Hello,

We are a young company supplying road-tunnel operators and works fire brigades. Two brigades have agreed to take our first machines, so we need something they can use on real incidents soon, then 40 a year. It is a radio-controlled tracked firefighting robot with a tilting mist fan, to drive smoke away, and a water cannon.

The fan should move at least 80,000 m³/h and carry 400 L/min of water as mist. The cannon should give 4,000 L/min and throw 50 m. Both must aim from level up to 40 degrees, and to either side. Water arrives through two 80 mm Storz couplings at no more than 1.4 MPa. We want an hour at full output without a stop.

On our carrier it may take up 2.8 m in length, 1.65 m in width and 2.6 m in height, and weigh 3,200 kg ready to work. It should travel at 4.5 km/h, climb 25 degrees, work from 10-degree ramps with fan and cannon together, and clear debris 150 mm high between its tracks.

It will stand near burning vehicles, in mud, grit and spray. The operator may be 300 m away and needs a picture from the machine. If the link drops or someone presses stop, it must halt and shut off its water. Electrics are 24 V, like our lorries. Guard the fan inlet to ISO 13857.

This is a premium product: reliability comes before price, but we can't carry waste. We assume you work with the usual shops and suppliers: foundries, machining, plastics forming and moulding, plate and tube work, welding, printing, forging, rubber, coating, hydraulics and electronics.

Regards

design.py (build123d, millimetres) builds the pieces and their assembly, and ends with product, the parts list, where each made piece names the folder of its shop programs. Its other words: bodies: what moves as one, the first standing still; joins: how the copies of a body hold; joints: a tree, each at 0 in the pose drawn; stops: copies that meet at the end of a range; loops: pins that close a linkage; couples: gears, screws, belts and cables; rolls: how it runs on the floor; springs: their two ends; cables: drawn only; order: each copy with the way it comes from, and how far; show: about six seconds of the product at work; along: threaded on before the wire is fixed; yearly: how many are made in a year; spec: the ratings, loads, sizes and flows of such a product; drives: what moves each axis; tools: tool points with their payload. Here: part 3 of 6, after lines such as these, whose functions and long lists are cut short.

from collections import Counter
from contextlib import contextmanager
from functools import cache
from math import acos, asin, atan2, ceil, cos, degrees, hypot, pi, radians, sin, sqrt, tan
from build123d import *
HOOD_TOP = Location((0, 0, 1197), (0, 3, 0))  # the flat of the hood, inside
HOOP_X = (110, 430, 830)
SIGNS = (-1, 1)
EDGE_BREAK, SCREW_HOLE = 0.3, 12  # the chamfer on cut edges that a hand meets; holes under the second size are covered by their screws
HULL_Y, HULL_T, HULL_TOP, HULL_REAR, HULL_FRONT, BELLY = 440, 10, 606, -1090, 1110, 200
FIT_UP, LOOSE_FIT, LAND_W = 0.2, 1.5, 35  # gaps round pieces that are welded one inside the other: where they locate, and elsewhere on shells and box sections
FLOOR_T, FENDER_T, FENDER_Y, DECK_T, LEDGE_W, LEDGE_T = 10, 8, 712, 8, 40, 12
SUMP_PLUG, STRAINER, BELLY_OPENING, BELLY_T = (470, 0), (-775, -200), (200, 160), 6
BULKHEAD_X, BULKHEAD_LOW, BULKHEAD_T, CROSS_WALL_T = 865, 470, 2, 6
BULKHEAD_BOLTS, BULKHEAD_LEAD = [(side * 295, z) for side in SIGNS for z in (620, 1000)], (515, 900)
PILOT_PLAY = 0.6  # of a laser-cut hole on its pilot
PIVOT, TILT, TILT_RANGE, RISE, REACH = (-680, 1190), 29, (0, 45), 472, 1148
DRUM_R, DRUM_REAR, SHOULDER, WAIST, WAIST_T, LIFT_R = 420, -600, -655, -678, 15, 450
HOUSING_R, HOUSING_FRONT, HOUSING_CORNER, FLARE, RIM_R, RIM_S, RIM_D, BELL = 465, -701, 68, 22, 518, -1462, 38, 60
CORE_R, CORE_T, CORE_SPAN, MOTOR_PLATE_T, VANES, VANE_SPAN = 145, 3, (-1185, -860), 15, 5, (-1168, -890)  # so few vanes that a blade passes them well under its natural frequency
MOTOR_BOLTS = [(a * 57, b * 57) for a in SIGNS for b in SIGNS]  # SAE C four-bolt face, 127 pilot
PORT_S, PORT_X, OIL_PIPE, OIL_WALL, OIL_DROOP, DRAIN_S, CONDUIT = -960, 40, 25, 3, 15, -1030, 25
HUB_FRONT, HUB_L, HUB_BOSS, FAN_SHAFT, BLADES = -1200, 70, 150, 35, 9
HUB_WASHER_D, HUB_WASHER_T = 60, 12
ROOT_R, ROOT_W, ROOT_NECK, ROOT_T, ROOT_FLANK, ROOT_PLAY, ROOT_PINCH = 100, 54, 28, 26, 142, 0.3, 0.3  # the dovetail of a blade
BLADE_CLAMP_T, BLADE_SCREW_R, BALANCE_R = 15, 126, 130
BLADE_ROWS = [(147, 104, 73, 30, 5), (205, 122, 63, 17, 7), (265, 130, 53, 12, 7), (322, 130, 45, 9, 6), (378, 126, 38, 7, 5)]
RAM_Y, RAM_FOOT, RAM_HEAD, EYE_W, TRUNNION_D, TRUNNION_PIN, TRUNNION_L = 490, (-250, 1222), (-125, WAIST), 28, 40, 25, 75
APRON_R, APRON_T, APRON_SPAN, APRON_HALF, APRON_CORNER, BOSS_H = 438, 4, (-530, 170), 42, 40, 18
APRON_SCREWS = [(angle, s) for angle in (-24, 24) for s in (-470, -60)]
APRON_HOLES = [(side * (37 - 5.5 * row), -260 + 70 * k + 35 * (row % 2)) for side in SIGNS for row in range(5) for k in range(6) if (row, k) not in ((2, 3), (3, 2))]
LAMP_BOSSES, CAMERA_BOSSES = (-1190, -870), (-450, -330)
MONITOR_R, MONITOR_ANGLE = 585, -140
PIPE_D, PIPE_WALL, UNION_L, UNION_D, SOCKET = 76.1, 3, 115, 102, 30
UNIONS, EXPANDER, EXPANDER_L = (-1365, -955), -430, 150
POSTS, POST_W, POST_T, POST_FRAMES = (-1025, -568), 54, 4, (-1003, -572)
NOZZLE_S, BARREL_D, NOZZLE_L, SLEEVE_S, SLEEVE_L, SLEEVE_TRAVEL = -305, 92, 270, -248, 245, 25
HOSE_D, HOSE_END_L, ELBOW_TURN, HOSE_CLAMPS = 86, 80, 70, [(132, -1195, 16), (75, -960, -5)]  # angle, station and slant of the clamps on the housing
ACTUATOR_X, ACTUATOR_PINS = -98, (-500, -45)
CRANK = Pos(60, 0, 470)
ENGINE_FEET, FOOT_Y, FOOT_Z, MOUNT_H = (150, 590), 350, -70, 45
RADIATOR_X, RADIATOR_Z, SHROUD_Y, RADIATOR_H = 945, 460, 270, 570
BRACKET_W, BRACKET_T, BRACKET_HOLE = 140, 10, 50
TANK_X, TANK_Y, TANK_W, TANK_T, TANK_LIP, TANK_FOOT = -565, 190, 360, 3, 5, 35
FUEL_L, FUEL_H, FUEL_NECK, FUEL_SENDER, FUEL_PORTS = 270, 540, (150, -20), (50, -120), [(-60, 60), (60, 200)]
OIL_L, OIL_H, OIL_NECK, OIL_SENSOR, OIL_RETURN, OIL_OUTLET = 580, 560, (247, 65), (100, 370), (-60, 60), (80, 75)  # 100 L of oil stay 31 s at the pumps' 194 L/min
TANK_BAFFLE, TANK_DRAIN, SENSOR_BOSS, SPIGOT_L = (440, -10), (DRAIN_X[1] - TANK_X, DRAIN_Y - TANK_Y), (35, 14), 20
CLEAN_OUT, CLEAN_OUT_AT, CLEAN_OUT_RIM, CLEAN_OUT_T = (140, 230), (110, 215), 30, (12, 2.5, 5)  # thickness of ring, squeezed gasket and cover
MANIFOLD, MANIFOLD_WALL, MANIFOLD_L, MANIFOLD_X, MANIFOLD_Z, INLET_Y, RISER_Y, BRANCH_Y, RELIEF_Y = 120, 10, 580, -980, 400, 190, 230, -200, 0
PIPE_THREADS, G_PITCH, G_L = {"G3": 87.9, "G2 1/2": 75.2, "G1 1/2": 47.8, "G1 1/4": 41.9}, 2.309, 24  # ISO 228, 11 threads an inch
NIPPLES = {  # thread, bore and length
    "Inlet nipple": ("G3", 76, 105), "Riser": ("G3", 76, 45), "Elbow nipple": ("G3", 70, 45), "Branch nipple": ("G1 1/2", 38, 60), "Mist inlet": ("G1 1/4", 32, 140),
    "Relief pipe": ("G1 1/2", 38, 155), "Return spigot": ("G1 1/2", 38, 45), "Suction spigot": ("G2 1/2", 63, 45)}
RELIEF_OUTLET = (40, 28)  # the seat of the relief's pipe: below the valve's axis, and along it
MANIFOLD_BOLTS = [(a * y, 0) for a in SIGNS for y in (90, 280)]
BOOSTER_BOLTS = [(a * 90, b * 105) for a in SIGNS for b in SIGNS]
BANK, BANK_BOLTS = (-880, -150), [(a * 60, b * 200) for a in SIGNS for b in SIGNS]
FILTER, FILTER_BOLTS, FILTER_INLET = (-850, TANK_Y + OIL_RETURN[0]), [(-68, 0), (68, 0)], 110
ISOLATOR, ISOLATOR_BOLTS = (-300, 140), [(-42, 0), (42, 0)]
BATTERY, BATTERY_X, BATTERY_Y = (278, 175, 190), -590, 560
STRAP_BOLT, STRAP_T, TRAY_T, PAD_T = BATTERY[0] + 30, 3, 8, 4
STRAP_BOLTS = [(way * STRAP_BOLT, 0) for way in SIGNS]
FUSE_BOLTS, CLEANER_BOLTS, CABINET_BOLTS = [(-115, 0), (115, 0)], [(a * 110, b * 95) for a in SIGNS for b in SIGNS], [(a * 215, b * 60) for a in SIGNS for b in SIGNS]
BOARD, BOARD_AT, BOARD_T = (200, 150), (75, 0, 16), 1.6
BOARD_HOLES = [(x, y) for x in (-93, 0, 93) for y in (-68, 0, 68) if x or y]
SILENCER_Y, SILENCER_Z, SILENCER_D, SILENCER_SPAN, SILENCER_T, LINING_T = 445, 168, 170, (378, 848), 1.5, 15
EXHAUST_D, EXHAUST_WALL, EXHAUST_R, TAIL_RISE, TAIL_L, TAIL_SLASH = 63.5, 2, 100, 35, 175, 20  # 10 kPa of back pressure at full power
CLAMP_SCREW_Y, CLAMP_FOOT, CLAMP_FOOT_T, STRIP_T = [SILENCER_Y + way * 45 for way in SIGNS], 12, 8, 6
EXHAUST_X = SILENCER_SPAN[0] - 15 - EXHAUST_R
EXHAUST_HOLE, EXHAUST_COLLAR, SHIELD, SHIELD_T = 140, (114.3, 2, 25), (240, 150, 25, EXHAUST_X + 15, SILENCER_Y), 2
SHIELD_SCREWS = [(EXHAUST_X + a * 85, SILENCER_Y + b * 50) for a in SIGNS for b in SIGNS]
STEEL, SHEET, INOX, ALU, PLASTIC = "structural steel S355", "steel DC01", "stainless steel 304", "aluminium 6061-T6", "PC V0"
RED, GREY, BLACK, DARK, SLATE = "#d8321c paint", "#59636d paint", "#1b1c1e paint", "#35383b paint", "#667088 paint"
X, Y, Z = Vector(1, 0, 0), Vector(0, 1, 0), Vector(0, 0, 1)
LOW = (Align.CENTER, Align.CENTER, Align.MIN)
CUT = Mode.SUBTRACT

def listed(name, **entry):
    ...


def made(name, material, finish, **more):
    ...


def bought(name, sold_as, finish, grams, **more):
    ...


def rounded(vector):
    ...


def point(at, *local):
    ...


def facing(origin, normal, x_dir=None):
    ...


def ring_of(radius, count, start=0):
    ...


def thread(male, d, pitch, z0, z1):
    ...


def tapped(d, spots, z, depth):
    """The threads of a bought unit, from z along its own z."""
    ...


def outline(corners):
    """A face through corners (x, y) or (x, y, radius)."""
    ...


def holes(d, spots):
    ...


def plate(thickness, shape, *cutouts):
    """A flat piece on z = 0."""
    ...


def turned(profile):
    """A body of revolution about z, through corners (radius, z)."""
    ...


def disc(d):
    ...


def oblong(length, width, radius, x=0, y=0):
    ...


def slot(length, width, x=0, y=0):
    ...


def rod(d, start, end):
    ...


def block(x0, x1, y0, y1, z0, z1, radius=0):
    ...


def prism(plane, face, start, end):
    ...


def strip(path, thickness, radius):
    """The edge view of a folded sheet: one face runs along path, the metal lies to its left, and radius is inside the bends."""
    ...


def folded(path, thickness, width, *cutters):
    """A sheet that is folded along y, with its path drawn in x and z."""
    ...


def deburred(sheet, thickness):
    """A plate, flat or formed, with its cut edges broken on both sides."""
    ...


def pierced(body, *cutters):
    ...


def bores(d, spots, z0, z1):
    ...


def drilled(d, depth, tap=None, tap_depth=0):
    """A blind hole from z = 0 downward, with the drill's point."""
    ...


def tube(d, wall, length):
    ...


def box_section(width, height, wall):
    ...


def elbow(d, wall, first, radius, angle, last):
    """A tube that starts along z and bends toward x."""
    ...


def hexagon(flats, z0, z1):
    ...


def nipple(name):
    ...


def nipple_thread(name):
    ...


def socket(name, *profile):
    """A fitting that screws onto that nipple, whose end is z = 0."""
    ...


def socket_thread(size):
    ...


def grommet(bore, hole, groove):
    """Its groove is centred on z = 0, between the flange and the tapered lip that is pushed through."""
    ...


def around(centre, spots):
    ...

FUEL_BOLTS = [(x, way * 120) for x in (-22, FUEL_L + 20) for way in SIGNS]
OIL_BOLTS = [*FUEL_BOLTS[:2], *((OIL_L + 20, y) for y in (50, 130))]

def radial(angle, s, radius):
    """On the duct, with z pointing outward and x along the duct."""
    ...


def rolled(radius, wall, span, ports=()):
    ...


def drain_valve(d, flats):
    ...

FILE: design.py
def ram_pose(tilt=TILT):
    """Length between the pins, and the angle from upright, with the duct at that tilt."""
    head = point(Location((PIVOT[0], 0, PIVOT[1]), (0, 90 - tilt, 0)), RAM_HEAD[0] - RISE, 0, RAM_HEAD[1] + REACH)
    dx, dz = head.X - RAM_FOOT[0], head.Z - RAM_FOOT[1]
    return hypot(dx, dz), degrees(atan2(dx, dz))


RAM = "double-acting hydraulic cylinder 50/28 x 330 with self-aligning eyes and lock valve, 16 MPa"
RAM_SHUT, RAM_OPEN = (ram_pose(tilt)[0] for tilt in TILT_RANGE)
PISTON_Z, PISTON_L, BARREL_L = 62, 32, 490


def eye():
    return rod(54, (0, -EYE_W / 2, 0), (0, EYE_W / 2, 0))


@bought("Ram barrel", RAM, RED, 6200)
def make_ram_barrel():
    gland = PISTON_Z + PISTON_L + RAM_OPEN - RAM_SHUT
    with BuildPart() as part:
        add(turned([(0, 42), (30, 42, 4), (30, BARREL_L - 30), (32, BARREL_L - 30), (32, BARREL_L, 3), (14.05, BARREL_L), (14.05, gland), (25, gland), (25, PISTON_Z), (0, PISTON_Z)]))
        add([eye(), block(-18, 18, -12, 12, 15, 45), block(27, 52, -17, 17, 55, 110, 3), rod(11, (40, 0, 100), (40, 0, 445)), block(27, 48, -9, 9, 432, 452, 3)])
        add(rod(TRUNNION_PIN, (0, -20, 0), (0, 20, 0)), mode=CUT)
    return part.part


@bought("Ram rod", RAM, "chrome", 3100)
def make_ram_rod():
    foot = PISTON_Z - RAM_SHUT
    with BuildPart() as part:
        add(turned([(0, foot), (24.95, foot), (24.95, foot + PISTON_L), (14, foot + PISTON_L), (14, -15), (0, -15)]))
        add(eye())
        add(rod(TRUNNION_PIN, (0, -20, 0), (0, 20, 0)), mode=CUT)
    return part.part


@made("Boss", "mild steel S235", RED)
def make_boss():
    return turned([(4, 0), (11, 0), (11, BOSS_H - 0.7), (10.5, BOSS_H - 0.2), (4, BOSS_H - 0.2)])


@made("Apron", "mild steel S235", RED)
def make_apron():
    rear, front = APRON_SPAN
    middle = APRON_R + APRON_T / 2
    with BuildPart() as part:
        section = Rot(0, 0, -APRON_HALF) * (Plane.XZ * outline([(APRON_R, rear), (APRON_R + APRON_T, rear), (APRON_R + APRON_T, front), (APRON_R, front)]))
        revolve(section, Axis.Z, 2 * APRON_HALF)
        for side in SIGNS:
            c = APRON_CORNER
            corner = outline([(0, -c / 2), (c + 5, -c / 2), (c + 5, c), (0, c)]) - Pos(0, -c / 2) * disc(2 * c)
            at = radial(side * (APRON_HALF - degrees(c / 2 / middle)), front - c, middle)
            add(at * prism(Plane.XY, (corner if side < 0 else corner.mirror(Plane.XZ)).face(), -10, 10), mode=CUT)
        add([radial(angle, s, middle) * rod(d, (0, 0, -6), (0, 0, 6)) for d, spots in ((20, APRON_HOLES), (9, APRON_SCREWS)) for angle, s in spots], mode=CUT)
    return deburred(part.part, APRON_T)


FAN_MOTOR = "axial piston motor 63 cm3, 28 MPa, 3000 rpm, SAE C face, with make-up valve and speed sensor"
MOTOR_FACE = CORE_SPAN[0] + MOTOR_PLATE_T
PORT_Y, PORT_THREAD, PORT_DEPTH, UNION_SEAT = 42, 33, 20, 23  # M33 x 2 to ISO 9974


@bought("Fan motor", FAN_MOTOR, BLACK, 19000, threads=[
    {"male": False, "d": PORT_THREAD, "pitch": 2, "from": [way * PORT_X, -PORT_Y, PORT_S - MOTOR_FACE], "to": [way * PORT_X, PORT_DEPTH - PORT_Y, PORT_S - MOTOR_FACE]} for way in SIGNS])
def make_fan_motor():
    s = PORT_S - MOTOR_FACE
    with BuildPart() as part:
        extrude(oblong(146, 146, 14), 20, dir=Z)
        add([turned([(0, -12), (62.5, -12), (63.5, -11), (63.5, 20), (63, 150, 10), (40, 175), (0, 175)]), block(-66, 66, -PORT_Y, PORT_Y, s - 40, s + 40, 5)])
        add([*bores(13.5, MOTOR_BOLTS, -1, 21), rod(45.1, (0, 0, -13), (0, 0, 60)), rod(70.1, (0, 0, 59.9), (0, 0, 130.1))], mode=CUT)
        add([rod(PORT_THREAD, (way * PORT_X, -PORT_Y - 1, s), (way * PORT_X, PORT_DEPTH - PORT_Y, s)) for way in SIGNS], mode=CUT)
    return part.part


@bought("Port union", "cutting-ring stud coupling ISO 8434-1, 25 S, M33 x 2 with soft seal, 40 MPa", "zinc steel", 480, threads=[thread(True, PORT_THREAD, 2, 0, -18)])
def make_port_union():
    with BuildPart() as part:
        add([rod(PORT_THREAD, (0, 0, -18), (0, 0, 24)), hexagon(41, 0, 14), hexagon(46, UNION_SEAT, 47)])
        add([rod(OIL_PIPE - 2 * OIL_WALL, (0, 0, -18), (0, 0, 47)), rod(OIL_PIPE, (0, 0, UNION_SEAT), (0, 0, 47))], mode=CUT)
    return part.part


HOSE_UNION_L = 50


@bought("Hose union", "swaged hose end DN19 with cutting ring and nut ISO 8434-1, 25 S, 35 MPa", "zinc steel", 420)
def make_hose_union():
    """The pipe ends at z = 0."""
    with BuildPart() as part:
        add([hexagon(41, -22, 0), turned([(0, -1), (15, -1), (15, 8), (18, 8), (18, HOSE_UNION_L), (0, HOSE_UNION_L)])])
        add([rod(OIL_PIPE - 2 * OIL_WALL, (0, 0, -1), (0, 0, HOSE_UNION_L)), rod(OIL_PIPE, (0, 0, -22), (0, 0, 0))], mode=CUT)
    return part.part


@bought("Pipe grommet", "rubber grommet 25 x 32 x 6", "black rubber", 9, material="rubber NBR")
def make_pipe_grommet():
    return grommet(OIL_PIPE, OIL_PIPE + 7, 6)


SHAFT_STEP, SHAFT_END = HUB_FRONT - MOTOR_FACE, HUB_FRONT - MOTOR_FACE - HUB_L + 2

KEY_W, KEY_H, KEY_L = 10, 8, 56  # DIN 6885 A for a 35 shaft


@bought("Fan shaft", FAN_MOTOR, "steel", 4000, threads=tapped(12, [(0, 0)], SHAFT_END, 28))
def make_fan_shaft():
    r = FAN_SHAFT / 2 - 0.01
    shaft = turned([(6, SHAFT_END), (r - 1, SHAFT_END), (r, SHAFT_END + 1), (r, SHAFT_STEP), (22.5, SHAFT_STEP), (22.5, 60), (35, 60), (35, 130), (0, 130), (0, SHAFT_END + 28), (6, SHAFT_END + 28)])
    return pierced(shaft, prism(Plane.YZ, Pos(0, (SHAFT_STEP + SHAFT_END) / 2) * Rot(0, 0, 90) * slot(KEY_L, KEY_W), FAN_SHAFT / 2 - 5, FAN_SHAFT))


@bought("Fan key", "parallel key DIN 6885 A 10 x 8 x 56", "steel", 33)
def make_fan_key():
    return plate(KEY_H, slot(KEY_L, KEY_W))


BLADE_ANGLES = [20 + 360 * k / BLADES for k in range(BLADES)]
BLADE_SCREWS, BALANCE_SCREWS = ring_of(BLADE_SCREW_R, BLADES), ring_of(BALANCE_R, BLADES, BLADE_ANGLES[0])
HUB_RIM = (HUB_L + ROOT_T) / 2 - ROOT_PINCH


def dovetail(play, end):
    """A blade's root, or with play its pocket. The flanks lie at 45 degrees, and are the same in both."""
    neck, half = ROOT_NECK / 2 + play, ROOT_W / 2 + play
    side = [(ROOT_R - play, half, 6), (ROOT_FLANK - half, half, 6), (ROOT_FLANK - neck, neck, 10), (end, neck)]
    return outline(side + [(x, -y, *radius) for x, y, *radius in side[::-1]])


def hub_blank():
    """Its front face is z = 0."""
    r, boss = FAN_SHAFT / 2, HUB_BOSS / 2
    return turned([(r + 0.8, 0), (CORE_R - 1, 0), (CORE_R, -1), (CORE_R, 1 - HUB_RIM), (CORE_R - 1, -HUB_RIM), (boss, -HUB_RIM), (boss, 1 - HUB_L), (boss - 1, -HUB_L),
                   (r + 0.8, -HUB_L), (r, 0.8 - HUB_L), (r, -0.8)])


@made("Fan hub", ALU, "aluminium")
def make_fan_hub():
    with BuildPart() as part:
        add(hub_blank())
        add(block(0, FAN_SHAFT / 2 + 3.3, -KEY_W / 2, KEY_W / 2, -HUB_L, 0), mode=CUT)
        add([Rot(0, 0, angle) * prism(Plane.XY, dovetail(ROOT_PLAY, CORE_R + 5), -HUB_L, (ROOT_T - HUB_L) / 2) for angle in BLADE_ANGLES], mode=CUT)
        add([facing((x, y, -HUB_RIM), -Z) * drilled(8.5, 36, 10, 30) for x, y in BLADE_SCREWS], mode=CUT)
        add(bores(20, ring_of(52, BLADES), -HUB_L, 0), mode=CUT)
    return part.part


@made("Blade clamp", ALU, "aluminium")
def make_blade_clamp():
    """It bears on the roots alone, which stand proud of the hub."""
    return plate(BLADE_CLAMP_T, disc(2 * CORE_R), disc(HUB_BOSS + PILOT_PLAY), *holes(11, BLADE_SCREWS), *holes(8, BALANCE_SCREWS))


@made("Hub washer", STEEL, "zinc steel")
def make_hub_washer():
    """It bridges the hub's bore, clear of the shaft's end, and draws the hub against the shaft's shoulder."""
    return plate(HUB_WASHER_T, disc(HUB_WASHER_D), disc(13))


def aerofoil(radius, chord, pitch, thickness, camber):
    """Round-edged, so that the wax leaves its die along z. The fan's axis is y, and the blunt edge, toward -y, leads."""
    plane, droop = Plane((radius, 0, 0), x_dir=(0, sin(radians(pitch)), -cos(radians(pitch))), z_dir=X), 1.6 * camber
    halves = [Edge.make_bezier((0, way * thickness / 2), (way * chord / 3, way * thickness / 2), (way * 0.62 * chord, droop + way * edge), (way * 0.62 * chord, droop - way * edge),
                               (way * chord / 3, -way * thickness / 2), (0, -way * thickness / 2)) for way, edge in ((1, 0.3 * thickness), (-1, 0.6 * thickness))]
    return plane * Wire(halves)


@made("Fan blade", "aluminium A356", "aluminium")
def make_fan_blade():
    """It is heat treated to T6, which its root needs at full speed."""
    with BuildPart() as part:
        add(Solid.make_loft([aerofoil(*row) for row in BLADE_ROWS]))
        extrude(Plane.XZ * dovetail(0, BLADE_ROWS[0][0]), ROOT_T / 2, both=True)
    return part.part


OIL_BEND = (HOUSING_R - PORT_Y - UNION_SEAT + 6, 50, 90, 50)


@made("Oil pipe", INOX, "stainless steel")
def make_oil_pipe():
    return elbow(OIL_PIPE, OIL_WALL, *OIL_BEND)


CONDUIT_L = HOUSING_R - CORE_R + 16


@bought("Drain conduit", "rubber sleeving 25 x 19, cut to length", "black rubber", 90, material="rubber NBR")
def make_drain_conduit():
    return tube(CONDUIT, 3, CONDUIT_L)


@bought("Work lamp", "finned LED floodlight 24 V 70 W", "#8a8f94 paint", 2400)
def make_work_lamp():
    half = (LAMP_BOSSES[1] - LAMP_BOSSES[0]) / 2
    with BuildPart() as part:
        add([block(-half - 14, half + 14, -16, 16, 0, 5), block(-half + 16, half - 40, -70, 70, 4, 80, 10), block(half - 55, half - 14, -85, 85, 4, 112, 10)])
        add([block(-half + 25, half - 50, -80, 80, z, z + 4) for z in range(16, 76, 11)] + [block(-half + 25, half - 50, y - 2, y + 2, 70, 98) for y in range(-55, 56, 22)])
        add(bores(9, [(-half, 0), (half, 0)], -1, 6), mode=CUT)
    return part.part


@bought("Camera", "sealed camera with 5.8 GHz video transmitter and tilt sensor (0.5 to 4.5 V), 24 V 8 W", "#27405a paint", 700)
def make_camera():
    half = (CAMERA_BOSSES[1] - CAMERA_BOSSES[0]) / 2
    with BuildPart() as part:
        add([block(-half - 14, half + 14, -16, 16, 0, 5), block(-25, 25, -15, 15, 4, 50), block(-45, 32, -40, 40, 45, 120, 12), rod(58, (25, 0, 82), (46, 0, 82)), rod(9, (-28, 22, 115), (-28, 22, 160))])
        add([*bores(9, [(-half, 0), (half, 0)], -1, 6), rod(44, (42, 0, 82), (50, 0, 82))], mode=CUT)
    return part.part


# ---------------------------------------------------------------- monitor
PIPE_R, PIPE_BORE = PIPE_D / 2, PIPE_D / 2 - PIPE_WALL
PIPE_SPANS = [(UNIONS[0] + UNION_L - SOCKET, UNIONS[1] + SOCKET), (UNIONS[1] + UNION_L - SOCKET, EXPANDER)]
INLET_BEND = (UNIONS[0] + SOCKET + 1445, 150, 115, 60)


@made("Rear pipe", INOX, RED)
def make_rear_pipe():
    return tube(PIPE_D, PIPE_WALL, PIPE_SPANS[0][1] - PIPE_SPANS[0][0])


@made("Front pipe", INOX, RED)
def make_front_pipe():
    return tube(PIPE_D, PIPE_WALL, PIPE_SPANS[1][1] - PIPE_SPANS[1][0])


@made("Inlet elbow", INOX, "stainless steel")
def make_inlet_elbow():
    return elbow(PIPE_D, PIPE_WALL, *INLET_BEND)


@made("Elbow nipple", INOX, "stainless steel", threads=nipple_thread("Elbow nipple"))
def make_elbow_nipple():
    return nipple("Elbow nipple")


@bought("Monitor hose end", "swaged hose end DN75, G3 swivel nut with gasket, 2.5 MPa", "stainless steel", 1700, threads=socket_thread("G3"))
def make_monitor_hose_end():
    return socket("Elbow nipple", (52, -20), (52, 8), (42, 8), (42, 16), (49, 16), (49, HOSE_END_L))


HOSE_RISE = HOSE_D / 2 + 10


@bought("Hose clamp", "rubber-lined pipe clamp 86 with M8 stud", "zinc steel", 220, threads=[thread(True, 8, 1.25, 0, -12)])
def make_hose_clamp():
    with BuildPart() as part:
        add([rod(8, (0, 0, -12), (0, 0, 1)), hexagon(17, 0, 9), rod(HOSE_D + 10, (0, -12, HOSE_RISE), (0, 12, HOSE_RISE)), block(-HOSE_D / 2 - 22, HOSE_D / 2 + 22, -10, 10, HOSE_RISE - 5, HOSE_RISE + 5)])
        add(rod(HOSE_D, (0, -13, HOSE_RISE), (0, 13, HOSE_RISE)), mode=CUT)
    return part.part


@made("Pipe union", INOX, "stainless steel")
def make_pipe_union():
    r, socket = UNION_D / 2, PIPE_R + 0.2
    end = [(PIPE_BORE, SOCKET), (socket, SOCKET), (socket, 1), (socket + 1, 0), (r - 6, 0), (r - 5, 1), (r - 5, 18), (r - 1, 18), (r, 19)]
    return turned(end + [(a, UNION_L - z) for a, z in end[::-1]])


NOZZLE_THREAD, THREAD_L, GASKET_GAP = 90, 25, 2.4  # M90 x 2
EXPANDER_STEP = EXPANDER_L - THREAD_L - GASKET_GAP


@made("Expander", INOX, RED, threads=[thread(True, NOZZLE_THREAD, 2, EXPANDER_L, EXPANDER_STEP + 5)])
def make_expander():
    r, step_z = NOZZLE_THREAD / 2, EXPANDER_STEP
    return turned([(PIPE_BORE, 0), (PIPE_R, 0), (PIPE_R, 8), (52, 75), (52, step_z), (r - 1.5, step_z), (r - 1.5, step_z + 5), (r, step_z + 5), (r, EXPANDER_L - 1.5), (r - 1.5, EXPANDER_L), (PIPE_BORE, EXPANDER_L)])


@bought("Nozzle gasket", "flat gasket 87 x 104 x 3", "black rubber", 9, material="rubber EPDM")
def make_nozzle_gasket():
    return plate(3, disc(104), disc(NOZZLE_THREAD - 3))  # stretched over the thread into its relief


SPIDER_T, SEAL_Z, BAFFLE_R = 11.5, 215, 37  # the spider is ground to its thickness, which sets the gasket's squeeze
SEAL_FLOOR, SLEEVE_PLAY, HARD_COAT = 87, 0.2, 30  # barrel and sleeve run on hard anodising, given in microns


@made("Nozzle body", ALU, "aluminium", threads=[thread(False, NOZZLE_THREAD, 2, 0, THREAD_L - 3)])
def make_nozzle_body():
    r, floor, seat = (BARREL_D - SLEEVE_PLAY) / 2, SEAL_FLOOR / 2, THREAD_L + SPIDER_T
    return turned([(NOZZLE_THREAD / 2, 0), (57, 0), (59, 2), (59, 53), (57, 55), (r, 55), (r, SEAL_Z - 2), (floor, SEAL_Z - 2), (floor, SEAL_Z + 2), (r, SEAL_Z + 2), (r, NOZZLE_L - 3), (r - 1, NOZZLE_L),
                   (PIPE_BORE + 8, NOZZLE_L), (PIPE_BORE, NOZZLE_L - 8), (PIPE_BORE, seat), (NOZZLE_THREAD / 2 - 1, seat), (NOZZLE_THREAD / 2 - 1, THREAD_L), (NOZZLE_THREAD / 2, THREAD_L)])


@listed("Sleeve seal", bought="ORING 87x3", material="rubber EPDM")
def make_sleeve_seal():
    with BuildPart() as part:
        Torus(45, 1.5)
    return part.part


@made("Spider", INOX, "stainless steel")
def make_spider():
    with BuildPart() as part:
        with BuildSketch():
            Circle(NOZZLE_THREAD / 2 - 1.3)
            Circle(PIPE_BORE, mode=CUT)
            Circle(15)
            with PolarLocations(21, 3):
                Rectangle(34, 8)
            Circle(5.5, mode=CUT)
        extrude(amount=SPIDER_T)
    return part.part


STEM_L = NOZZLE_L - THREAD_L - SPIDER_T + 14  # cone and lip leave a throat of 1960 mm2: 80 L/s at 43 m/s


@made("Baffle stem", ALU, "aluminium")
def make_baffle_stem():
    stem = turned([(0, 0), (14, 0), (15, 1), (15, STEM_L + 9 - BAFFLE_R), (BAFFLE_R, STEM_L - 6), (BAFFLE_R, STEM_L - 1), (BAFFLE_R - 1, STEM_L), (0, STEM_L)])
    return pierced(stem, Rot(180, 0, 0) * drilled(8.5, 32, 10, 26))


SLEEVE_HEAD, HEAD_R = SLEEVE_L - 80, 65


@made("Nozzle sleeve", ALU, "aluminium")
def make_nozzle_sleeve():
    bore = BARREL_D / 2
    return turned([(bore + 1, 0), (51, 0), (52, 1), (55, 120), (59 - EDGE_BREAK, 120), (59, 120 + EDGE_BREAK), (59, SLEEVE_HEAD), (HEAD_R - 2, SLEEVE_HEAD), (HEAD_R, SLEEVE_HEAD + 2),
                   (HEAD_R, SLEEVE_L - EDGE_BREAK), (HEAD_R - EDGE_BREAK, SLEEVE_L), (59, SLEEVE_L), (bore, SLEEVE_L - 26), (bore, 3)])


@bought("Nozzle guard", "rubber bumper ring for a 130 nozzle head", "black rubber", 150, material="rubber EPDM")
def make_nozzle_guard():
    return turned([(HEAD_R, -12), (HEAD_R + 4, -12, 2), (HEAD_R + 4, 7, 3), (HEAD_R - 2, 7), (HEAD_R - 5, 0), (HEAD_R, 0)])


def actuator_lug(root):
    reach = -ACTUATOR_X - root
    return plate(10, outline([(reach, -22), (reach, 22), (-12, 11, 9), (-12, -11, 9)]), disc(8.4))


@made("Pipe lug", INOX, RED)
def make_pipe_lug():
    return actuator_lug(PIPE_R)


@made("Sleeve lug", ALU, RED)
def make_sleeve_lug():
    return actuator_lug(HEAD_R)


ACTUATOR = "electric linear actuator 24 V 2 A, 1000 N, 25 stroke, self-locking screw, potentiometer"
ACTUATOR_L = ACTUATOR_PINS[1] - ACTUATOR_PINS[0]


def fork(z, way):
    return pierced(block(-11, 11, -11, 11, *sorted((z - way * 11, z + way * 38))), block(-12, 12, -5.2, 5.2, *sorted((z - way * 12, z + way * 26))), rod(8.2, (0, -12, z), (0, 12, z)))


@bought("Actuator", ACTUATOR, DARK, 900)
def make_actuator():
    with BuildPart() as part:
        add([fork(0, 1), turned([(0, 36), (24, 36, 4), (24, 190, 4), (15, 190), (15, 300), (8.05, 300), (8.05, 270), (11, 270), (11, 260 - SLEEVE_TRAVEL), (0, 260 - SLEEVE_TRAVEL)])])
    return part.part


@bought("Actuator rod", ACTUATOR, "chrome", 200)
def make_actuator_rod():
    foot = 260 - SLEEVE_TRAVEL
    with BuildPart() as part:
        add([fork(ACTUATOR_L, -1), turned([(0, foot), (10.95, foot), (10.95, foot + 10), (8, foot + 10), (8, ACTUATOR_L - 36), (0, ACTUATOR_L - 36)])])
    return part.part


def monitor_post(radius):
    """A channel between the duct and the pipe, whose axis is y: z runs out from the duct's axis."""
    seat, half = radius + FIT_UP, POST_W / 2
    low = sqrt(seat ** 2 - 23 ** 2)
    with BuildPart(mode=Mode.PRIVATE) as part:
        extrude(Pos(0, 0, low) * strip([(-28, -half), (34, -half), (34, half), (-28, half)], POST_T, 1.5 * POST_T), MONITOR_R - 31 - low, dir=Z)
        add([rod(2 * seat, (0, -40, 0), (0, 40, 0)), rod(PIPE_D + 0.4, (0, -40, MONITOR_R), (0, 40, MONITOR_R))], mode=CUT)
    return part.part


@made("Rear post", "mild steel S235", RED)
def make_rear_post():
    return monitor_post(HOUSING_R)


@made("Front post", "mild steel S235", RED)
def make_front_post():
    return monitor_post(DRUM_R)


# ---------------------------------------------------------------- engine, exhaust and hydraulics
FEET = [(x, side * FOOT_Y) for x in ENGINE_FEET for side in SIGNS]
TURBO_OUTLET = (255, 340, 400)
BELL_BOLTS = ring_of(190.5, 12, 15)  # SAE 4 flywheel housing, 381 bolt circle


@bought("Engine", "four-cylinder turbo diesel, 4.0 L, 104 kW at 2400 rpm, with charge cooler, starter, 24 V 55 A alternator and blowing fan", "#46525c paint", 410000,
        threads=[{"male": False, "d": 10, "pitch": 1.5, "from": [0, y, z], "to": [24, y, z]} for y, z in BELL_BOLTS])
def make_engine():
    with BuildPart() as part:
        add([rod(404, (0, 0, 0), (110, 0, 0)), block(100, 690, -150, 150, -110, 290, 15), block(150, 670, -125, 125, -230, -100, 25),
             block(115, 680, -125, 125, 280, 395, 10), block(130, 660, -85, 85, 385, 465, 28), rod(60, (560, 0, 455), (560, 0, 490))])  # housing, block, sump, head, rocker cover, filler
        add([rod(70, (150, 185, 330), (640, 185, 330)), *(rod(50, (x, 110, 335), (x, 185, 335)) for x in (190, 325, 460, 595)),
             rod(150, (235, 250, 300), (305, 250, 300)), rod(60, (300, 250, 300), (350, 250, 300)), rod(165, (345, 250, 300), (405, 250, 300)), rod(66, (270, 250, 300), TURBO_OUTLET)])  # exhaust manifold, turbo
        add([block(160, 630, -205, -115, 305, 375, 22), rod(64, (300, -175, 340), (300, -245, 340)), rod(110, (105, -195, 40), (350, -195, 40)),
             *(rod(88, (x, -188, 100), (x, -188, 260)) for x in (440, 550)), rod(140, (560, 210, 120), (720, 210, 120))])  # inlet manifold, starter, filters, alternator
        add([rod(180, (680, 0, 0), (730, 0, 0)), rod(110, (680, 0, 260), (775, 0, 260))])  # crank pulley, water pump
        add([block(420, 470, -190, -80, 380, 430, 8), block(420, 470, 140, 215, -35, 15, 8), Pos(SUMP_PLUG[0] - CRANK.position.X, 0) * hexagon(24, -238, -225)])  # thermostat, coolant inlet, drain plug
        add([Pos(770, 0, 260) * Rot(360 * k / 7, 0, 0) * Rot(0, 0, 18) * block(-3, 3, -42, 42, 35, 230) for k in range(7)])  # fan
        add([block(x - 35, x + 35, -FOOT_Y - 30, FOOT_Y + 30, FOOT_Z, FOOT_Z + 15) for x in ENGINE_FEET])
        add([*bores(13.5, FEET, FOOT_Z - 1, FOOT_Z + 16), *(rod(10, (0, y, z), (24, y, z)) for y, z in BELL_BOLTS), rod(362, (0, 0, 0), (8, 0, 0))], mode=CUT)
    return part.part


@bought("Engine mount", "flanged rubber engine mount, M12, 2.5 kN", "black rubber", 700, threads=tapped(12, [(0, 0)], MOUNT_H, -24))
def make_engine_mount():
    with BuildPart() as part:
        extrude(slot(2 * BRACKET_HOLE + 30, 70), 5, dir=Z)
        Cone(35, 28, MOUNT_H, align=LOW)
        add([*bores(11, [(-BRACKET_HOLE, 0), (BRACKET_HOLE, 0)], -1, 6), *bores(12, [(0, 0)], MOUNT_H - 24, MOUNT_H)], mode=CUT)
    return part.part


SUCTION_D, SUCTION_VALVE_L, SUCTION_BEND = 76, 65, (5, 62, 90, 40)
SUCTION_Z = HULL_TOP + DECK_T - NIPPLES["Suction spigot"][2] - SUCTION_VALVE_L - sum(SUCTION_BEND[:2])
PUMP_INLET = (-275, TANK_Y + OIL_OUTLET[1], SUCTION_Z - CRANK.position.Z)


@bought("Pump stack", "tandem piston pumps 75 + 71 cm3, closed circuit with flushing valve and load sensing, with 13 cm3 charge pump, suction elbow DN63 and SAE 4 drive coupling", BLACK, 98000)
def make_pump_stack():
    x, y, z = PUMP_INLET
    with BuildPart() as part:
        add([rod(404, (-14, 0, 0), (0, 0, 0)), rod(361.8, (-1, 0, 0), (6, 0, 0)), rod(230, (-50, 0, 0), (-10, 0, 0)), block(-270, -45, -105, 105, -105, 105, 22), rod(150, (-300, 0, 0), (-260, 0, 0)),
             block(-470, -295, -90, 90, -90, 95, 20), rod(110, (-530, 0, 0), (-460, 0, 0)), block(-220, -110, -90, -10, 90, 135, 6), rod(80, (-140, 100, -30), (-140, 160, -30))])
        add([rod(SUCTION_D, (x + 50, 70, z), (x + 50, y, z)), block(x + 8, x + 92, y - 42, y + 42, z - 42, z + 42, 20), rod(SUCTION_D, PUMP_INLET, (x + 30, y, z))])
        add([rod(11, (-15, y, z), (1, y, z)) for y, z in BELL_BOLTS], mode=CUT)
    return part.part


SHROUD_FLANGE = BULKHEAD_X - RADIATOR_X


@bought("Radiator", "combined water and oil cooler, 110 kW, with flanged shroud and header tank; return oil and case oil each have a section, with a bypass of 3 and 1 bar, and share the outlet", "black paint", 52000,
        threads=[{"male": False, "d": 8, "pitch": 1.25, "from": [SHROUD_FLANGE, y, z - RADIATOR_Z], "to": [SHROUD_FLANGE + 10, y, z - RADIATOR_Z]} for y, z in BULKHEAD_BOLTS])
def make_radiator():
    with BuildPart() as part:
        add([block(-55, 55, -295, 295, 0, RADIATOR_H, 8), block(-135, -45, -SHROUD_Y, SHROUD_Y, 10, RADIATOR_H), block(-70, 70, -FOOT_Y - 25, FOOT_Y + 25, 0, 8)])
        add([block(-255, -100, 60, 240, 555, 630, 10), rod(50, (-215, 150, 625), (-215, 150, 650))])  # the header tank's filler lies under the service opening
        add(block(SHROUD_FLANGE, SHROUD_FLANGE + 10, -315, 315, 10, RADIATOR_H + 20))
        add([rod(8, (SHROUD_FLANGE, y, z - RADIATOR_Z), (SHROUD_FLANGE + 10, y, z - RADIATOR_Z)) for y, z in BULKHEAD_BOLTS], mode=CUT)
        add([block(50, 60, -275, 275, z, z + 10) for z in range(50, 520, 26)], mode=CUT)
        add([rod(490, (-140, 0, 270), (-55, 0, 270)), *bores(11, [(a * BRACKET_HOLE, b * FOOT_Y) for a in SIGNS for b in SIGNS], -1, 9)], mode=CUT)
    return part.part


@bought("Air cleaner", "dry air cleaner 7 m3/min with bracket", "black plastic", 3500)
def make_air_cleaner():
    with BuildPart() as part:
        add([rod(165, (-190, 0, 100), (190, 0, 100)), rod(64, (180, 0, 100), (235, 0, 100)), *(block(x - 16, x + 16, -108, 108, 0, 5) for x in (-110, 110)), *(block(x - 16, x + 16, -45, 45, 4, 40) for x in (-110, 110))])
        add(bores(9, CLEANER_BOLTS, -1, 6), mode=CUT)
    return part.part


SILENCER = HOOD_TOP * facing((SILENCER_SPAN[0], SILENCER_Y, SILENCER_Z), X, -Z)
SILENCER_L = SILENCER_SPAN[1] - SILENCER_SPAN[0]
EXHAUST_BEND, LAGGING_L = (135, EXHAUST_R, 90, SILENCER_Z - 40), 85
CHAMBER = (SILENCER_L - 8) / 3  # from one wall or baffle to the next


@made("Silencer shell", INOX, "stainless steel")
def make_silencer_shell():
    return deburred(rolled(SILENCER_D / 2, SILENCER_T, (0, SILENCER_L)), SILENCER_T)


def silencer_disc(*cutouts):
    return plate(2, disc(SILENCER_D - 2 * SILENCER_T - 0.4), *cutouts)


@made("Silencer inlet wall", INOX, "stainless steel")
def make_silencer_inlet_wall():
    return silencer_disc(disc(EXHAUST_D + 0.4))


@made("Silencer baffle", INOX, "stainless steel")
def make_silencer_baffle():
    return silencer_disc(*holes(22, [(0, 0), *ring_of(28, 6), *ring_of(55, 12, 15)]))


@bought("Silencer lining", "basalt wool sleeve 136 x 166 in knitted stainless mesh, 750 C", "stainless steel", 170)
def make_silencer_lining():
    """It keeps the shell under 200 C, and the hood below it under 100"""
    return tube(SILENCER_D - 2 * SILENCER_T, LINING_T, CHAMBER - 2)


@made("Silencer outlet wall", INOX, "stainless steel")
def make_silencer_outlet_wall():
    return silencer_disc(*holes(EXHAUST_D + 0.4, [(-TAIL_RISE, 0)]))


@made("Exhaust elbow", INOX, "stainless steel")
def make_exhaust_elbow():
    return elbow(EXHAUST_D, EXHAUST_WALL, *EXHAUST_BEND)


@bought("Exhaust lagging", "mineral-fibre exhaust sleeve 64 x 96, laced on with stainless wire", "#b9b6ad fabric", 110)
def make_exhaust_lagging():
    return tube(EXHAUST_D + 32, 16, LAGGING_L)


@made("Heat shield", INOX, "stainless steel")
def make_heat_shield():
    """Bright sheet over an air gap: it takes the radiation of the bare bend off the hood"""
    d, wall, _ = EXHAUST_COLLAR
    return plate(SHIELD_T, oblong(*SHIELD), *holes(d - 2 * wall, [(EXHAUST_X, SILENCER_Y)]), *holes(9, SHIELD_SCREWS))


@made("Exhaust collar", INOX, "stainless steel")
def make_exhaust_collar():
    """It hangs between the lagging and the hood's edge, with air on both sides"""
    return tube(*EXHAUST_COLLAR)


@made("Tail pipe", INOX, "stainless steel")
def make_tail_pipe():
    with BuildPart() as part:
        add(tube(EXHAUST_D, EXHAUST_WALL, TAIL_L + 20))
        split(bisect_by=Plane(Location((0, 0, TAIL_L), (0, TAIL_SLASH, 0))), keep=Keep.BOTTOM)
    return part.part


CLAMP_TOP = SILENCER_Z + SILENCER_D / 2 + 22


@bought("Silencer clamp", "band clamp 170 with T-bolt and two-hole foot, stainless", "stainless steel", 800, threads=tapped(6, [(0, SILENCER_Y)], CLAMP_TOP, -14))
def make_silencer_clamp():
    y = SILENCER_Y
    with BuildPart() as part:
        add([rod(SILENCER_D + 5, (-14, y, SILENCER_Z), (14, y, SILENCER_Z)), block(-14, 14, y - 16, y + 16, CLAMP_FOOT, SILENCER_Z), block(-12, 12, y - 22, y + 22, SILENCER_Z, CLAMP_TOP),
             block(-20, 20, CLAMP_SCREW_Y[0] - 14, CLAMP_SCREW_Y[1] + 14, CLAMP_FOOT, CLAMP_FOOT + CLAMP_FOOT_T), rod(9, (0, y - 45, CLAMP_TOP - 11), (0, y - 20, CLAMP_TOP - 11))])
        add([rod(SILENCER_D, (-20, y, SILENCER_Z), (20, y, SILENCER_Z)), *bores(9, [(0, screw) for screw in CLAMP_SCREW_Y], 0, CLAMP_FOOT + CLAMP_FOOT_T), *bores(6, [(0, y)], CLAMP_TOP - 14, CLAMP_TOP)], mode=CUT)
    return part.part


def guard_strip_plate():
    return plate(STRIP_T, oblong(520, 36, 6, 660), *holes(6.6, [(x, 0) for x in HOOP_X[1:]]))


@made("Guard strip", INOX, "stainless steel")
def make_guard_strip():
    return deburred(guard_strip_plate(), STRIP_T)


NECK_D, NECK_H = 60, 32  # M60 x 2


# Fuel on the right, oil on the left. Each tank is two folded sheets; the oil tank's are turned a quarter, so that their legs stay short
OIL_SHEETS = Pos(OIL_L / 2, TANK_W / 2) * Rot(0, 0, -90)
CLEAN_OUT_FACE = facing((CLEAN_OUT_AT[0], TANK_W / 2, CLEAN_OUT_AT[1]), Y, X)
CLEAN_OUT_BOLTS = [(a * (CLEAN_OUT[0] + CLEAN_OUT_RIM) / 2, b * (CLEAN_OUT[1] + CLEAN_OUT_RIM) / 6) for a in (-1, 0, 1) for b in (-3, -1, 1, 3) if a or abs(b) == 3]
FUEL_FITTINGS = {  # the piece that is welded on, its place, and the hole under it
    "neck": ("Tank neck", Pos(*FUEL_NECK, FUEL_H), 50), "sensor": ("Sensor boss", Pos(*FUEL_SENDER, FUEL_H), 22), "drain": ("Sensor boss", facing((TANK_DRAIN[0], -TANK_DRAIN[1], 0), -Z), 22),
    "outlet": ("Tank spigot", facing((0, *FUEL_PORTS[0]), -X, -Z), 22), "return": ("Tank spigot", facing((0, *FUEL_PORTS[1]), -X, -Z), 22)}
OIL_FITTINGS = {
    "neck": ("Tank neck", Pos(*OIL_NECK, OIL_H), 50), "sensor": ("Sensor boss", facing((0, *OIL_SENSOR), -X), 22), "drain": ("Sensor boss", facing((*TANK_DRAIN, 0), -Z), 22),
    "outlet": ("Suction spigot", facing((*OIL_OUTLET, 0), -Z, X), NIPPLES["Suction spigot"][1]), "return": ("Return spigot", facing((0, *OIL_RETURN), -X), NIPPLES["Return spigot"][1])}
IN_OIL_FRONT = ("sensor", "return")


def tank_holes(fittings):
    return [at * rod(d, (0, 0, -10), (0, 0, 5)) for _, at, d in fittings]


def tank_back(depth, width, height, foot):
    """Top, one wall and bottom."""
    return folded([(depth + TANK_LIP, height), (0, height), (0, 0), (depth + foot, 0)], TANK_T, width + 2 * TANK_LIP)


def tank_front(depth, width, height):
    """The three other walls."""
    half, r = width / 2, 1.5 * TANK_T
    with BuildPart(mode=Mode.PRIVATE) as part:
        extrude(Pos(0, 0, TANK_T) * strip([(TANK_T, -half), (depth, -half), (depth, half), (TANK_T, half)], TANK_T, r), height - 2 * TANK_T, dir=Z)
        fillet(part.edges().filter_by(Axis.Y).group_by(Axis.X)[0], r + 0.5)
    return part.part


@made("Fuel tank back", "mild steel S235", BLACK)
def make_fuel_tank_back():
    """Its bottom runs on as the front foot."""
    return pierced(tank_back(FUEL_L, TANK_W, FUEL_H, TANK_FOOT), *tank_holes(FUEL_FITTINGS.values()), *bores(9, FUEL_BOLTS[2:], -5, 10))


@made("Tank front", "mild steel S235", BLACK)
def make_tank_front():
    return tank_front(FUEL_L, TANK_W, FUEL_H)


@made("Oil tank back", "mild steel S235", BLACK)
def make_oil_tank_back():
    """Its bottom runs on as both feet."""
    with BuildPart() as part:
        add(OIL_SHEETS * tank_back(TANK_W, OIL_L, OIL_H, TANK_LIP))
        extrude([oblong(2 * TANK_FOOT, TANK_W - 50, 8), oblong(2 * TANK_FOOT, 130, 8, OIL_L, 90)], TANK_T, dir=Z)
        add([*tank_holes(fitting for key, fitting in OIL_FITTINGS.items() if key not in IN_OIL_FRONT), *bores(9, OIL_BOLTS, -5, 10)], mode=CUT)
        add(CLEAN_OUT_FACE * prism(Plane.XY, oblong(*CLEAN_OUT, 10), -10, 5), mode=CUT)
    return part.part


@made("Oil tank front", "mild steel S235", BLACK)
def make_oil_tank_front():
    return pierced(OIL_SHEETS * tank_front(TANK_W, OIL_L, OIL_H), *tank_holes(OIL_FITTINGS[key] for key in IN_OIL_FRONT))


@made("Tank baffle", "mild steel S235", BLACK)
def make_tank_baffle():
    """A wall between return and suction: the oil runs forward on one side and back on the other, and sheds its air on the way."""
    length = TANK_BAFFLE[0]
    return plate(TANK_T, oblong(length, OIL_H - 2 * TANK_T, 3, TANK_T + length / 2, OIL_H / 2))


def clean_out_plate(thickness, *cutouts):
    return plate(thickness, oblong(*(size + 2 * CLEAN_OUT_RIM for size in CLEAN_OUT), 15), *cutouts)


@made("Cleanout ring", "mild steel S235", BLACK)
def make_cleanout_ring():
    """The tank's wall closes its threads."""
    return clean_out_plate(CLEAN_OUT_T[0], oblong(*CLEAN_OUT, 10), *holes(8, CLEAN_OUT_BOLTS))


@bought("Cleanout gasket", "flat gasket 200 x 290 x 3, cut from NBR sheet", "black rubber", 100, material="rubber NBR")
def make_cleanout_gasket():
    return clean_out_plate(3, oblong(*CLEAN_OUT, 10), *holes(9, CLEAN_OUT_BOLTS))


@made("Cleanout cover", "mild steel S235", BLACK)
def make_cleanout_cover():
    return clean_out_plate(CLEAN_OUT_T[2], *holes(9, CLEAN_OUT_BOLTS))


@bought("Suction strainer", "suction strainer 250 L/min, 125 micron, G2 1/2 female, with bypass", "stainless steel", 900, threads=socket_thread("G2 1/2"))
def make_suction_strainer():
    with BuildPart() as part:
        add([socket("Suction spigot", (45, -20), (45, 0), (60, 0), (60, 165)), rod(120, (0, 0, 165), (0, 0, 170))])
    return part.part


@bought("Suction valve", "ball valve DN63 with lockable lever, G2 1/2 swivel nut with gasket, and swaged 90 degree hose end", "zinc steel", 3600, threads=socket_thread("G2 1/2"))
def make_suction_valve():
    with BuildPart() as part:
        add([socket("Suction spigot", (45, -20), (45, 5), (54, 12), (54, 55), (42, SUCTION_VALVE_L)), Pos(0, 0, SUCTION_VALVE_L) * elbow(SUCTION_D, 6.5, *SUCTION_BEND)])
        add([rod(20, (0, -50, 33), (0, -72, 33)), block(-12, 12, -74, -68, 20, 170, 2)])
    return part.part


CHECK_VALVE_L = 95


@bought("Return check valve", "check valve 250 L/min, 0.2 bar, G1 1/2 swivel nut with gasket, and swaged hose end DN38", "zinc steel", 1100, threads=socket_thread("G1 1/2"))
def make_return_check_valve():
    """It keeps the oil in the tank while the filter or a hose is off."""
    return socket("Return spigot", (30, -20), (30, 50), (27, 53), (27, CHECK_VALVE_L))


COCK_TAIL = (45, 0, 36)


@bought("Fuel cock", "angle fuel cock M20 x 1.5 with sealing ring and swaged hose end DN8", "brass", 180, threads=[thread(True, 20, 1.5, 0, -12)])
def make_fuel_cock():
    z = COCK_TAIL[2]
    with BuildPart() as part:
        add([hexagon(27, 0, 8), rod(20, (0, 0, -12), (0, 0, z + 12)), rod(17, (0, 0, z), COCK_TAIL), rod(10, (0, 0, 20), (-20, 0, 20)), block(-24, -19, -22, 22, 14, 26, 2)])
        add([rod(8, (0, 0, -12), (0, 0, z + 5)), rod(7, (0, 0, z), COCK_TAIL)], mode=CUT)
    return part.part


@bought("Drain plug", "magnetic drain plug M20 x 1.5 with sealing ring", "zinc steel", 60, threads=[thread(True, 20, 1.5, 0, -12)])
def make_drain_plug():
    with BuildPart() as part:
        add([turned([(0, -12), (10, -12), (10, 0), (13, 0), (13, 4), (0, 4)]), hexagon(19, 4, 12)])
    return part.part


@bought("Fuel sender", "tube fuel level sender 24 V, 500 long, PWM output, M20 x 1.5 with sealing ring", "stainless steel", 300, threads=[thread(True, 20, 1.5, 0, -12)])
def make_fuel_sender():
    with BuildPart() as part:
        add([hexagon(27, 0, 10), turned([(0, -500), (8, -500), (8, -12), (10, -12), (10, 20), (0, 20)])])
    return part.part


@made("Sensor boss", "mild steel S235", BLACK)
def make_sensor_boss():
    return plate(SENSOR_BOSS[1], disc(SENSOR_BOSS[0]), disc(20))


@bought("Oil sensor", "oil level and temperature sensor 24 V, M20 x 1.5 with sealing ring", "brass", 110, threads=[thread(True, 20, 1.5, 0, -12)])
def make_oil_sensor():
    with BuildPart() as part:
        add([hexagon(27, 0, 10), turned([(0, -60), (6, -60), (6, -12), (10, -12), (10, 30), (0, 30)])])
    return part.part


@made("Tank foot", "mild steel S235", BLACK)
def make_tank_foot():
    return folded([(-TANK_FOOT, 0), (0, 0), (0, 28)], TANK_T, TANK_W - 60, *bores(9, FUEL_BOLTS[:2], -5, 10))


@made("Tank neck", "mild steel S235", BLACK, threads=[thread(True, NECK_D, 2, NECK_H, 14)])
def make_tank_neck():
    r = NECK_D / 2
    return turned([(25, 0), (r + 2, 0), (r + 2, 9), (r - 1.5, 9), (r - 1.5, 14), (r, 14), (r, NECK_H - 1.5), (r - 1.5, NECK_H), (25, NECK_H)])


@made("Tank spigot", "mild steel S235", BLACK)
def make_tank_spigot():
    """A socket M20 x 1.5 for a fuel cock."""
    return plate(SPIGOT_L, disc(SENSOR_BOSS[0]), disc(20))


@made("Return spigot", "mild steel S235", BLACK, threads=nipple_thread("Return spigot"))
def make_return_spigot():
    return nipple("Return spigot")


@made("Suction spigot", "mild steel S235", BLACK, threads=nipple_thread("Suction spigot"))
def make_suction_spigot():
    return nipple("Suction spigot")


@bought("Tank cap", "vented filler cap M60 x 2", "black plastic", 120, threads=[thread(False, NECK_D, 2, -16, 0)])
def make_tank_cap():
    return turned([(NECK_D / 2, -16), (36, -16), (36, 0), (52, 0), (52, 14, 6), (0, 18), (0, 0), (NECK_D / 2, 0)])


@bought("Valve bank", "load-sensing proportional valve bank, four sections of 80 L/min with port reliefs, 26 MPa, 24 V 0.8 A coils", DARK, 26000)
def make_valve_bank():
    with BuildPart() as part:
        add([block(-75, 75, -215, 215, 0, 10), block(-45, 45, -180, 180, 9, 120, 4)])
        for y in (-105, -35, 35, 105):
            add([rod(42, (-115, y, 70), (115, y, 70)), *(rod(26, (x, y, 115), (x, y, 140)) for x in (-24, 24))])
        add(bores(9, BANK_BOLTS, -1, 11), mode=CUT)
    return part.part

FILTER_ELBOW, FILTER_BEND = facing((0, 40, OIL_RETURN[1]), Y, -Z), (FILTER_INLET - 80, 40, 90, 40)


@bought("Oil filter", "return line filter 250 L/min at 0.5 bar, 10 micron, with inlet elbow and hose ends", "#2c4f8a paint", 4800)
def make_oil_filter():
    with BuildPart() as part:
        add([block(-82, 82, -30, 30, 0, 8), turned([(0, 7), (50, 7), (50, 95), (46, 95), (46, 200, 15), (0, 200)])])
        add([FILTER_ELBOW * elbow(42, 4, *FILTER_BEND), rod(54, (30, 0, OIL_RETURN[1]), (55, 0, OIL_RETURN[1]))])
        add(bores(9, FILTER_BOLTS, -1, 9), mode=CUT)
    return part.part


# ---------------------------------------------------------------- water
@made("Inlet nipple", INOX, "stainless steel", threads=nipple_thread("Inlet nipple"))
def make_inlet_nipple():
    return nipple("Inlet nipple")


@made("Riser", INOX, "stainless steel", threads=nipple_thread("Riser"))
def make_riser():
    return nipple("Riser")


@made("Branch nipple", INOX, "stainless steel", threads=nipple_thread("Branch nipple"))
def make_branch_nipple():
    return nipple("Branch nipple")


MANIFOLD_PORTS = [("Inlet nipple", -X, -INLET_Y), ("Inlet nipple", -X, INLET_Y), ("Riser", Z, RISER_Y), ("Branch nipple", X, BRANCH_Y), ("Branch nipple", X, RELIEF_Y)]


@made("Manifold", INOX, "stainless steel")
def make_manifold():
    body = prism(Plane.XZ, box_section(MANIFOLD, MANIFOLD, MANIFOLD_WALL).face(), -MANIFOLD_L / 2, MANIFOLD_L / 2)
    return pierced(body, rod(20, (0, 0, 0), -Z * MANIFOLD), *(rod(NIPPLES[name][1], Y * y, Y * y + way * MANIFOLD) for name, way, y in MANIFOLD_PORTS))


@made("Manifold cap", INOX, "stainless steel")
def make_manifold_cap():
    return plate(MANIFOLD_WALL, oblong(MANIFOLD - 8, MANIFOLD - 8, 16), disc(12))


@made("Manifold flange", INOX, "stainless steel")
def make_manifold_flange():
    return plate(10, oblong(610, 130, 10), *holes(PIPE_THREADS["G3"] + 2.4, [(-INLET_Y, 0), (INLET_Y, 0)]), *holes(10, MANIFOLD_BOLTS))


@bought("Hose inlet", "forged Storz DN80 hose coupling, G3 female, with thread gasket and flap check valve, 2.5 MPa", "aluminium", 1400, threads=socket_thread("G3"))
def make_hose_inlet():
    with BuildPart() as part:
        add(socket("Inlet nipple", (52, -20), (52, 28), (63, 32), (63, 62)))
        add([block(way * 52 - 6, way * 52 + 6, -14, 14, 60, 76) for way in SIGNS])
    return part.part


VALVE_L = 125


@bought("Monitor valve", "motorised full-bore ball valve DN80, G3 female and male, 2.5 MPa, 24 V 1 A, shuts in 6 s without power, with thread gasket", "brass", 8000,
        threads=[*socket_thread("G3"), thread(True, PIPE_THREADS["G3"], G_PITCH, VALVE_L, VALVE_L - G_L)])
def make_monitor_valve():
    r = PIPE_THREADS["G3"] / 2
    with BuildPart() as part:
        add([socket("Riser", (52, -20), (52, 0), (66, 15), (66, 80), (52, 95), (r, 95), (r, VALVE_L)), block(-40, 40, -140, -58, 10, 85, 8)])
    return part.part


@bought("Mist valve", "motorised ball valve DN40 with mesh strainer, G1 1/2, 2.5 MPa, 24 V 1 A, shuts without power, with thread gasket and hose tail", "brass", 3200, threads=socket_thread("G1 1/2"))
def make_mist_valve():
    with BuildPart() as part:
        add([socket("Branch nipple", (30, -20), (30, 0), (38, 10), (38, 110), (22, 115), (22, 145)), block(30, 95, -32, 32, 5, 65, 6), rod(46, (-30, 0, 85), (-90, 0, 105))])
    return part.part


RELIEF_SEAT = facing((-RELIEF_OUTLET[0], 0, RELIEF_OUTLET[1]), -X)


@bought("Relief valve", "angle water relief valve DN40, G1 1/2 female at both ports, opens at 1.9 MPa and fully at 2.1, with thread gaskets", "brass", 1800,
        threads=[*socket_thread("G1 1/2"), {**socket_thread("G1 1/2")[0], "from": rounded(point(RELIEF_SEAT, 0, 0, 20)), "to": rounded(RELIEF_SEAT.position)}])
def make_relief_valve():
    """It is set 23 % over the monitor's 1.55 MPa, and well under the 2.5 of the inlets and valves."""
    with BuildPart() as part:
        add([socket("Branch nipple", (30, -20), (30, 60)), turned([(0, 55), (24, 55), (20, 120, 5), (0, 120)]), RELIEF_SEAT * Rot(180, 0, 0) * socket("Relief pipe", (29, -20), (29, 3), (23, 8), (23, 20))])
    return part.part


@made("Relief pipe", INOX, "stainless steel", threads=nipple_thread("Relief pipe"))
def make_relief_pipe():
    """It blows off through the floor, onto the ground."""
    return nipple("Relief pipe")


@bought("Manifold drain", "automatic drain valve M20 x 1.5 with sealing ring, shuts over 0.5 bar, 2.5 MPa", "brass", 110, threads=[thread(True, 20, 1.5, 0, -10)])
def make_manifold_drain():
    return drain_valve(20, 27)


@bought("Spray stud", "swaged hose end DN6 with M12 stud and sealing ring", "brass", 35, threads=[thread(True, 12, 1.75, 0, -10)])
def make_spray_stud():
    with BuildPart() as part:
        add([hexagon(17, 0, 6), rod(12, (0, 0, -10), (0, 0, 18))])
        add(rod(6, (0, 0, -10), (0, 0, 18)), mode=CUT)
    return part.part


@bought("Booster pump", "hydraulically driven centrifugal booster 7.7 L/s, from 1.0 to 2.2 MPa, with pressure limiter, automatic casing drain and hose tails", "#2c4f8a paint", 34000)
def make_booster_pump():
    with BuildPart() as part:
        add([block(-105, 105, -120, 120, 0, 10), block(-50, 50, -70, 70, 9, 60), rod(190, (0, -85, 125), (0, 10, 125)), rod(120, (0, 0, 125), (0, 170, 125)),
             rod(50, (0, -115, 125), (0, -80, 125)), rod(44, (-35, -40, 150), (-95, -40, 240))])
        add(bores(11, BOOSTER_BOLTS, -1, 13), mode=CUT)
    return part.part


# ---------------------------------------------------------------- electrics
@bought("Battery", "lead-acid starter battery 12 V 74 Ah, case L3", "black plastic", 18000)
def make_battery():
    length, width, height = BATTERY
    with BuildPart() as part:
        add([block(-length / 2, length / 2, -width / 2, width / 2, 0, height, 4), *bores(17, [(way * 110, -58) for way in SIGNS], height - 1, height + 18)])
    return part.part


@made("Battery tray", STEEL, BLACK)
def make_battery_tray():
    length, width, _ = BATTERY
    return plate(TRAY_T, oblong(2 * STRAP_BOLT + 40, width + 30, 10), oblong(2 * length + 1, width + 0.6, 2), *holes(9, STRAP_BOLTS))


@made("Battery strap", "mild steel S235", "zinc steel")
def make_battery_strap():
    half, top = BATTERY[0] + 1, BATTERY[2] + PAD_T - TRAY_T
    path = [(-half - 48, 0), (-half, 0), (-half, top), (half, top), (half, 0), (half + 48, 0)]
    return folded(path, STRAP_T, 50, *bores(9, STRAP_BOLTS, -5, 10))


@bought("Battery pad", "self-adhesive foam strip 46 x 6", "black rubber", 15, material="foam")
def make_battery_pad():
    return plate(PAD_T + 2, oblong(2 * BATTERY[0] - 40, 46, 2))


@bought("Fuse box", "sealed power box 24 V: battery contactor 250 A, fuses 250, 80, 25 and 5 A, starter and preheat relays, negative bar", "black plastic", 1500)
def make_fuse_box():
    with BuildPart() as part:
        add([block(-130, 130, -40, 40, 0, 5), block(-100, 100, -65, 65, 0, 80, 8)])
        add(bores(9, FUSE_BOLTS, -1, 6), mode=CUT)
    return part.part


@bought("Isolator", "battery isolator switch 24 V 250 A, sealed, with flange and hand lever", "#c01818 plastic", 350)
def make_isolator():
    with BuildPart() as part:
        extrude(oblong(108, 64, 12), 5, dir=Z)
        add([rod(50, (0, 0, -35), (0, 0, 18)), block(-6, 6, -30, 30, 17, 38, 3)])
        add(bores(9, ISOLATOR_BOLTS, -1, 6), mode=CUT)
    return part.part


CABINET_SIZE = (400, 180, 130)
LID_SCREWS = [(a * 190, b * 80) for a in SIGNS for b in SIGNS]
RECEIVER_X, RECEIVER_SCREWS = -105, [(-62, 0), (62, 0)]
BOARD_SCREWS = around(BOARD_AT, BOARD_HOLES)
GLANDS = [(y, z) for z in (45, 77, 109) for y in (-51, -17, 17, 51)]
ENCLOSURE = "die-cast enclosure 400 x 180 x 130, IP66, with lid seal and twelve cable glands"


@bought("Cabinet", ENCLOSURE, "#9aa0a4 paint", 3200,
        threads=tapped(6, LID_SCREWS, CABINET_SIZE[2], -18) + tapped(4, BOARD_SCREWS + around((RECEIVER_X, 0), RECEIVER_SCREWS), BOARD_AT[2], -10))
def make_cabinet():
    length, width, height = CABINET_SIZE
    posts = BOARD_SCREWS + around((RECEIVER_X, 0), RECEIVER_SCREWS)
    with BuildPart() as part:
        extrude(oblong(length, width, 8), height, dir=Z)
        add(prism(Plane.XY, oblong(length - 8, width - 8, 4), 4, height), mode=CUT)
        add([block(-230, 230, -75, 75, 0, 4), *bores(18, LID_SCREWS, 3, height), *bores(8, posts, 3, BOARD_AT[2]), *(rod(26, (length / 2 - 1, y, z), (length / 2 + 6, y, z)) for y, z in GLANDS)])
        add([*bores(9, CABINET_BOLTS, -1, 5), *bores(6, LID_SCREWS, height - 18, height), *bores(4, posts, BOARD_AT[2] - 10, BOARD_AT[2]), *(rod(16, (length / 2 - 8, y, z), (length / 2 + 7, y, z)) for y, z in GLANDS)], mode=CUT)
    return part.part


@bought("Cabinet lid", "lid for the die-cast enclosure 400 x 180", "#9aa0a4 paint", 800)
def make_cabinet_lid():
    return plate(4, oblong(*CABINET_SIZE[:2], 8), *holes(6.6, LID_SCREWS))


@bought("Receiver", "radio receiver 24 V 3 W, CANopen, with two safety relays, 1000 m", "#e0a020 plastic", 600)
def make_receiver():
    with BuildPart() as part:
        add([block(-70, 70, -30, 30, 0, 3), block(-54, 54, -50, 50, 0, 55, 5)])
        add(bores(4.5, RECEIVER_SCREWS, -1, 4), mode=CUT)
    return part.part


@bought("Antenna", "whip antenna 433 MHz, M10 stud", "black rubber", 80, threads=[thread(True, 10, 1.5, 0, -16)])
def make_antenna():
    return turned([(0, -16), (5, -16), (5, 0), (11, 0), (11, 14), (4, 30), (3, 170), (0, 170)])


@made("Control board", "FR4", "green")
def make_control_board():
    return plate(BOARD_T, oblong(*BOARD, 3), *holes(4.3, BOARD_HOLES))


# ---------------------------------------------------------------- the robot, in the order in which it is built
HERE = Location()
JOINTS, STOPS, COUPLES, SPRINGS, LOOPS, ROLLING = [], [], [], [], [], []
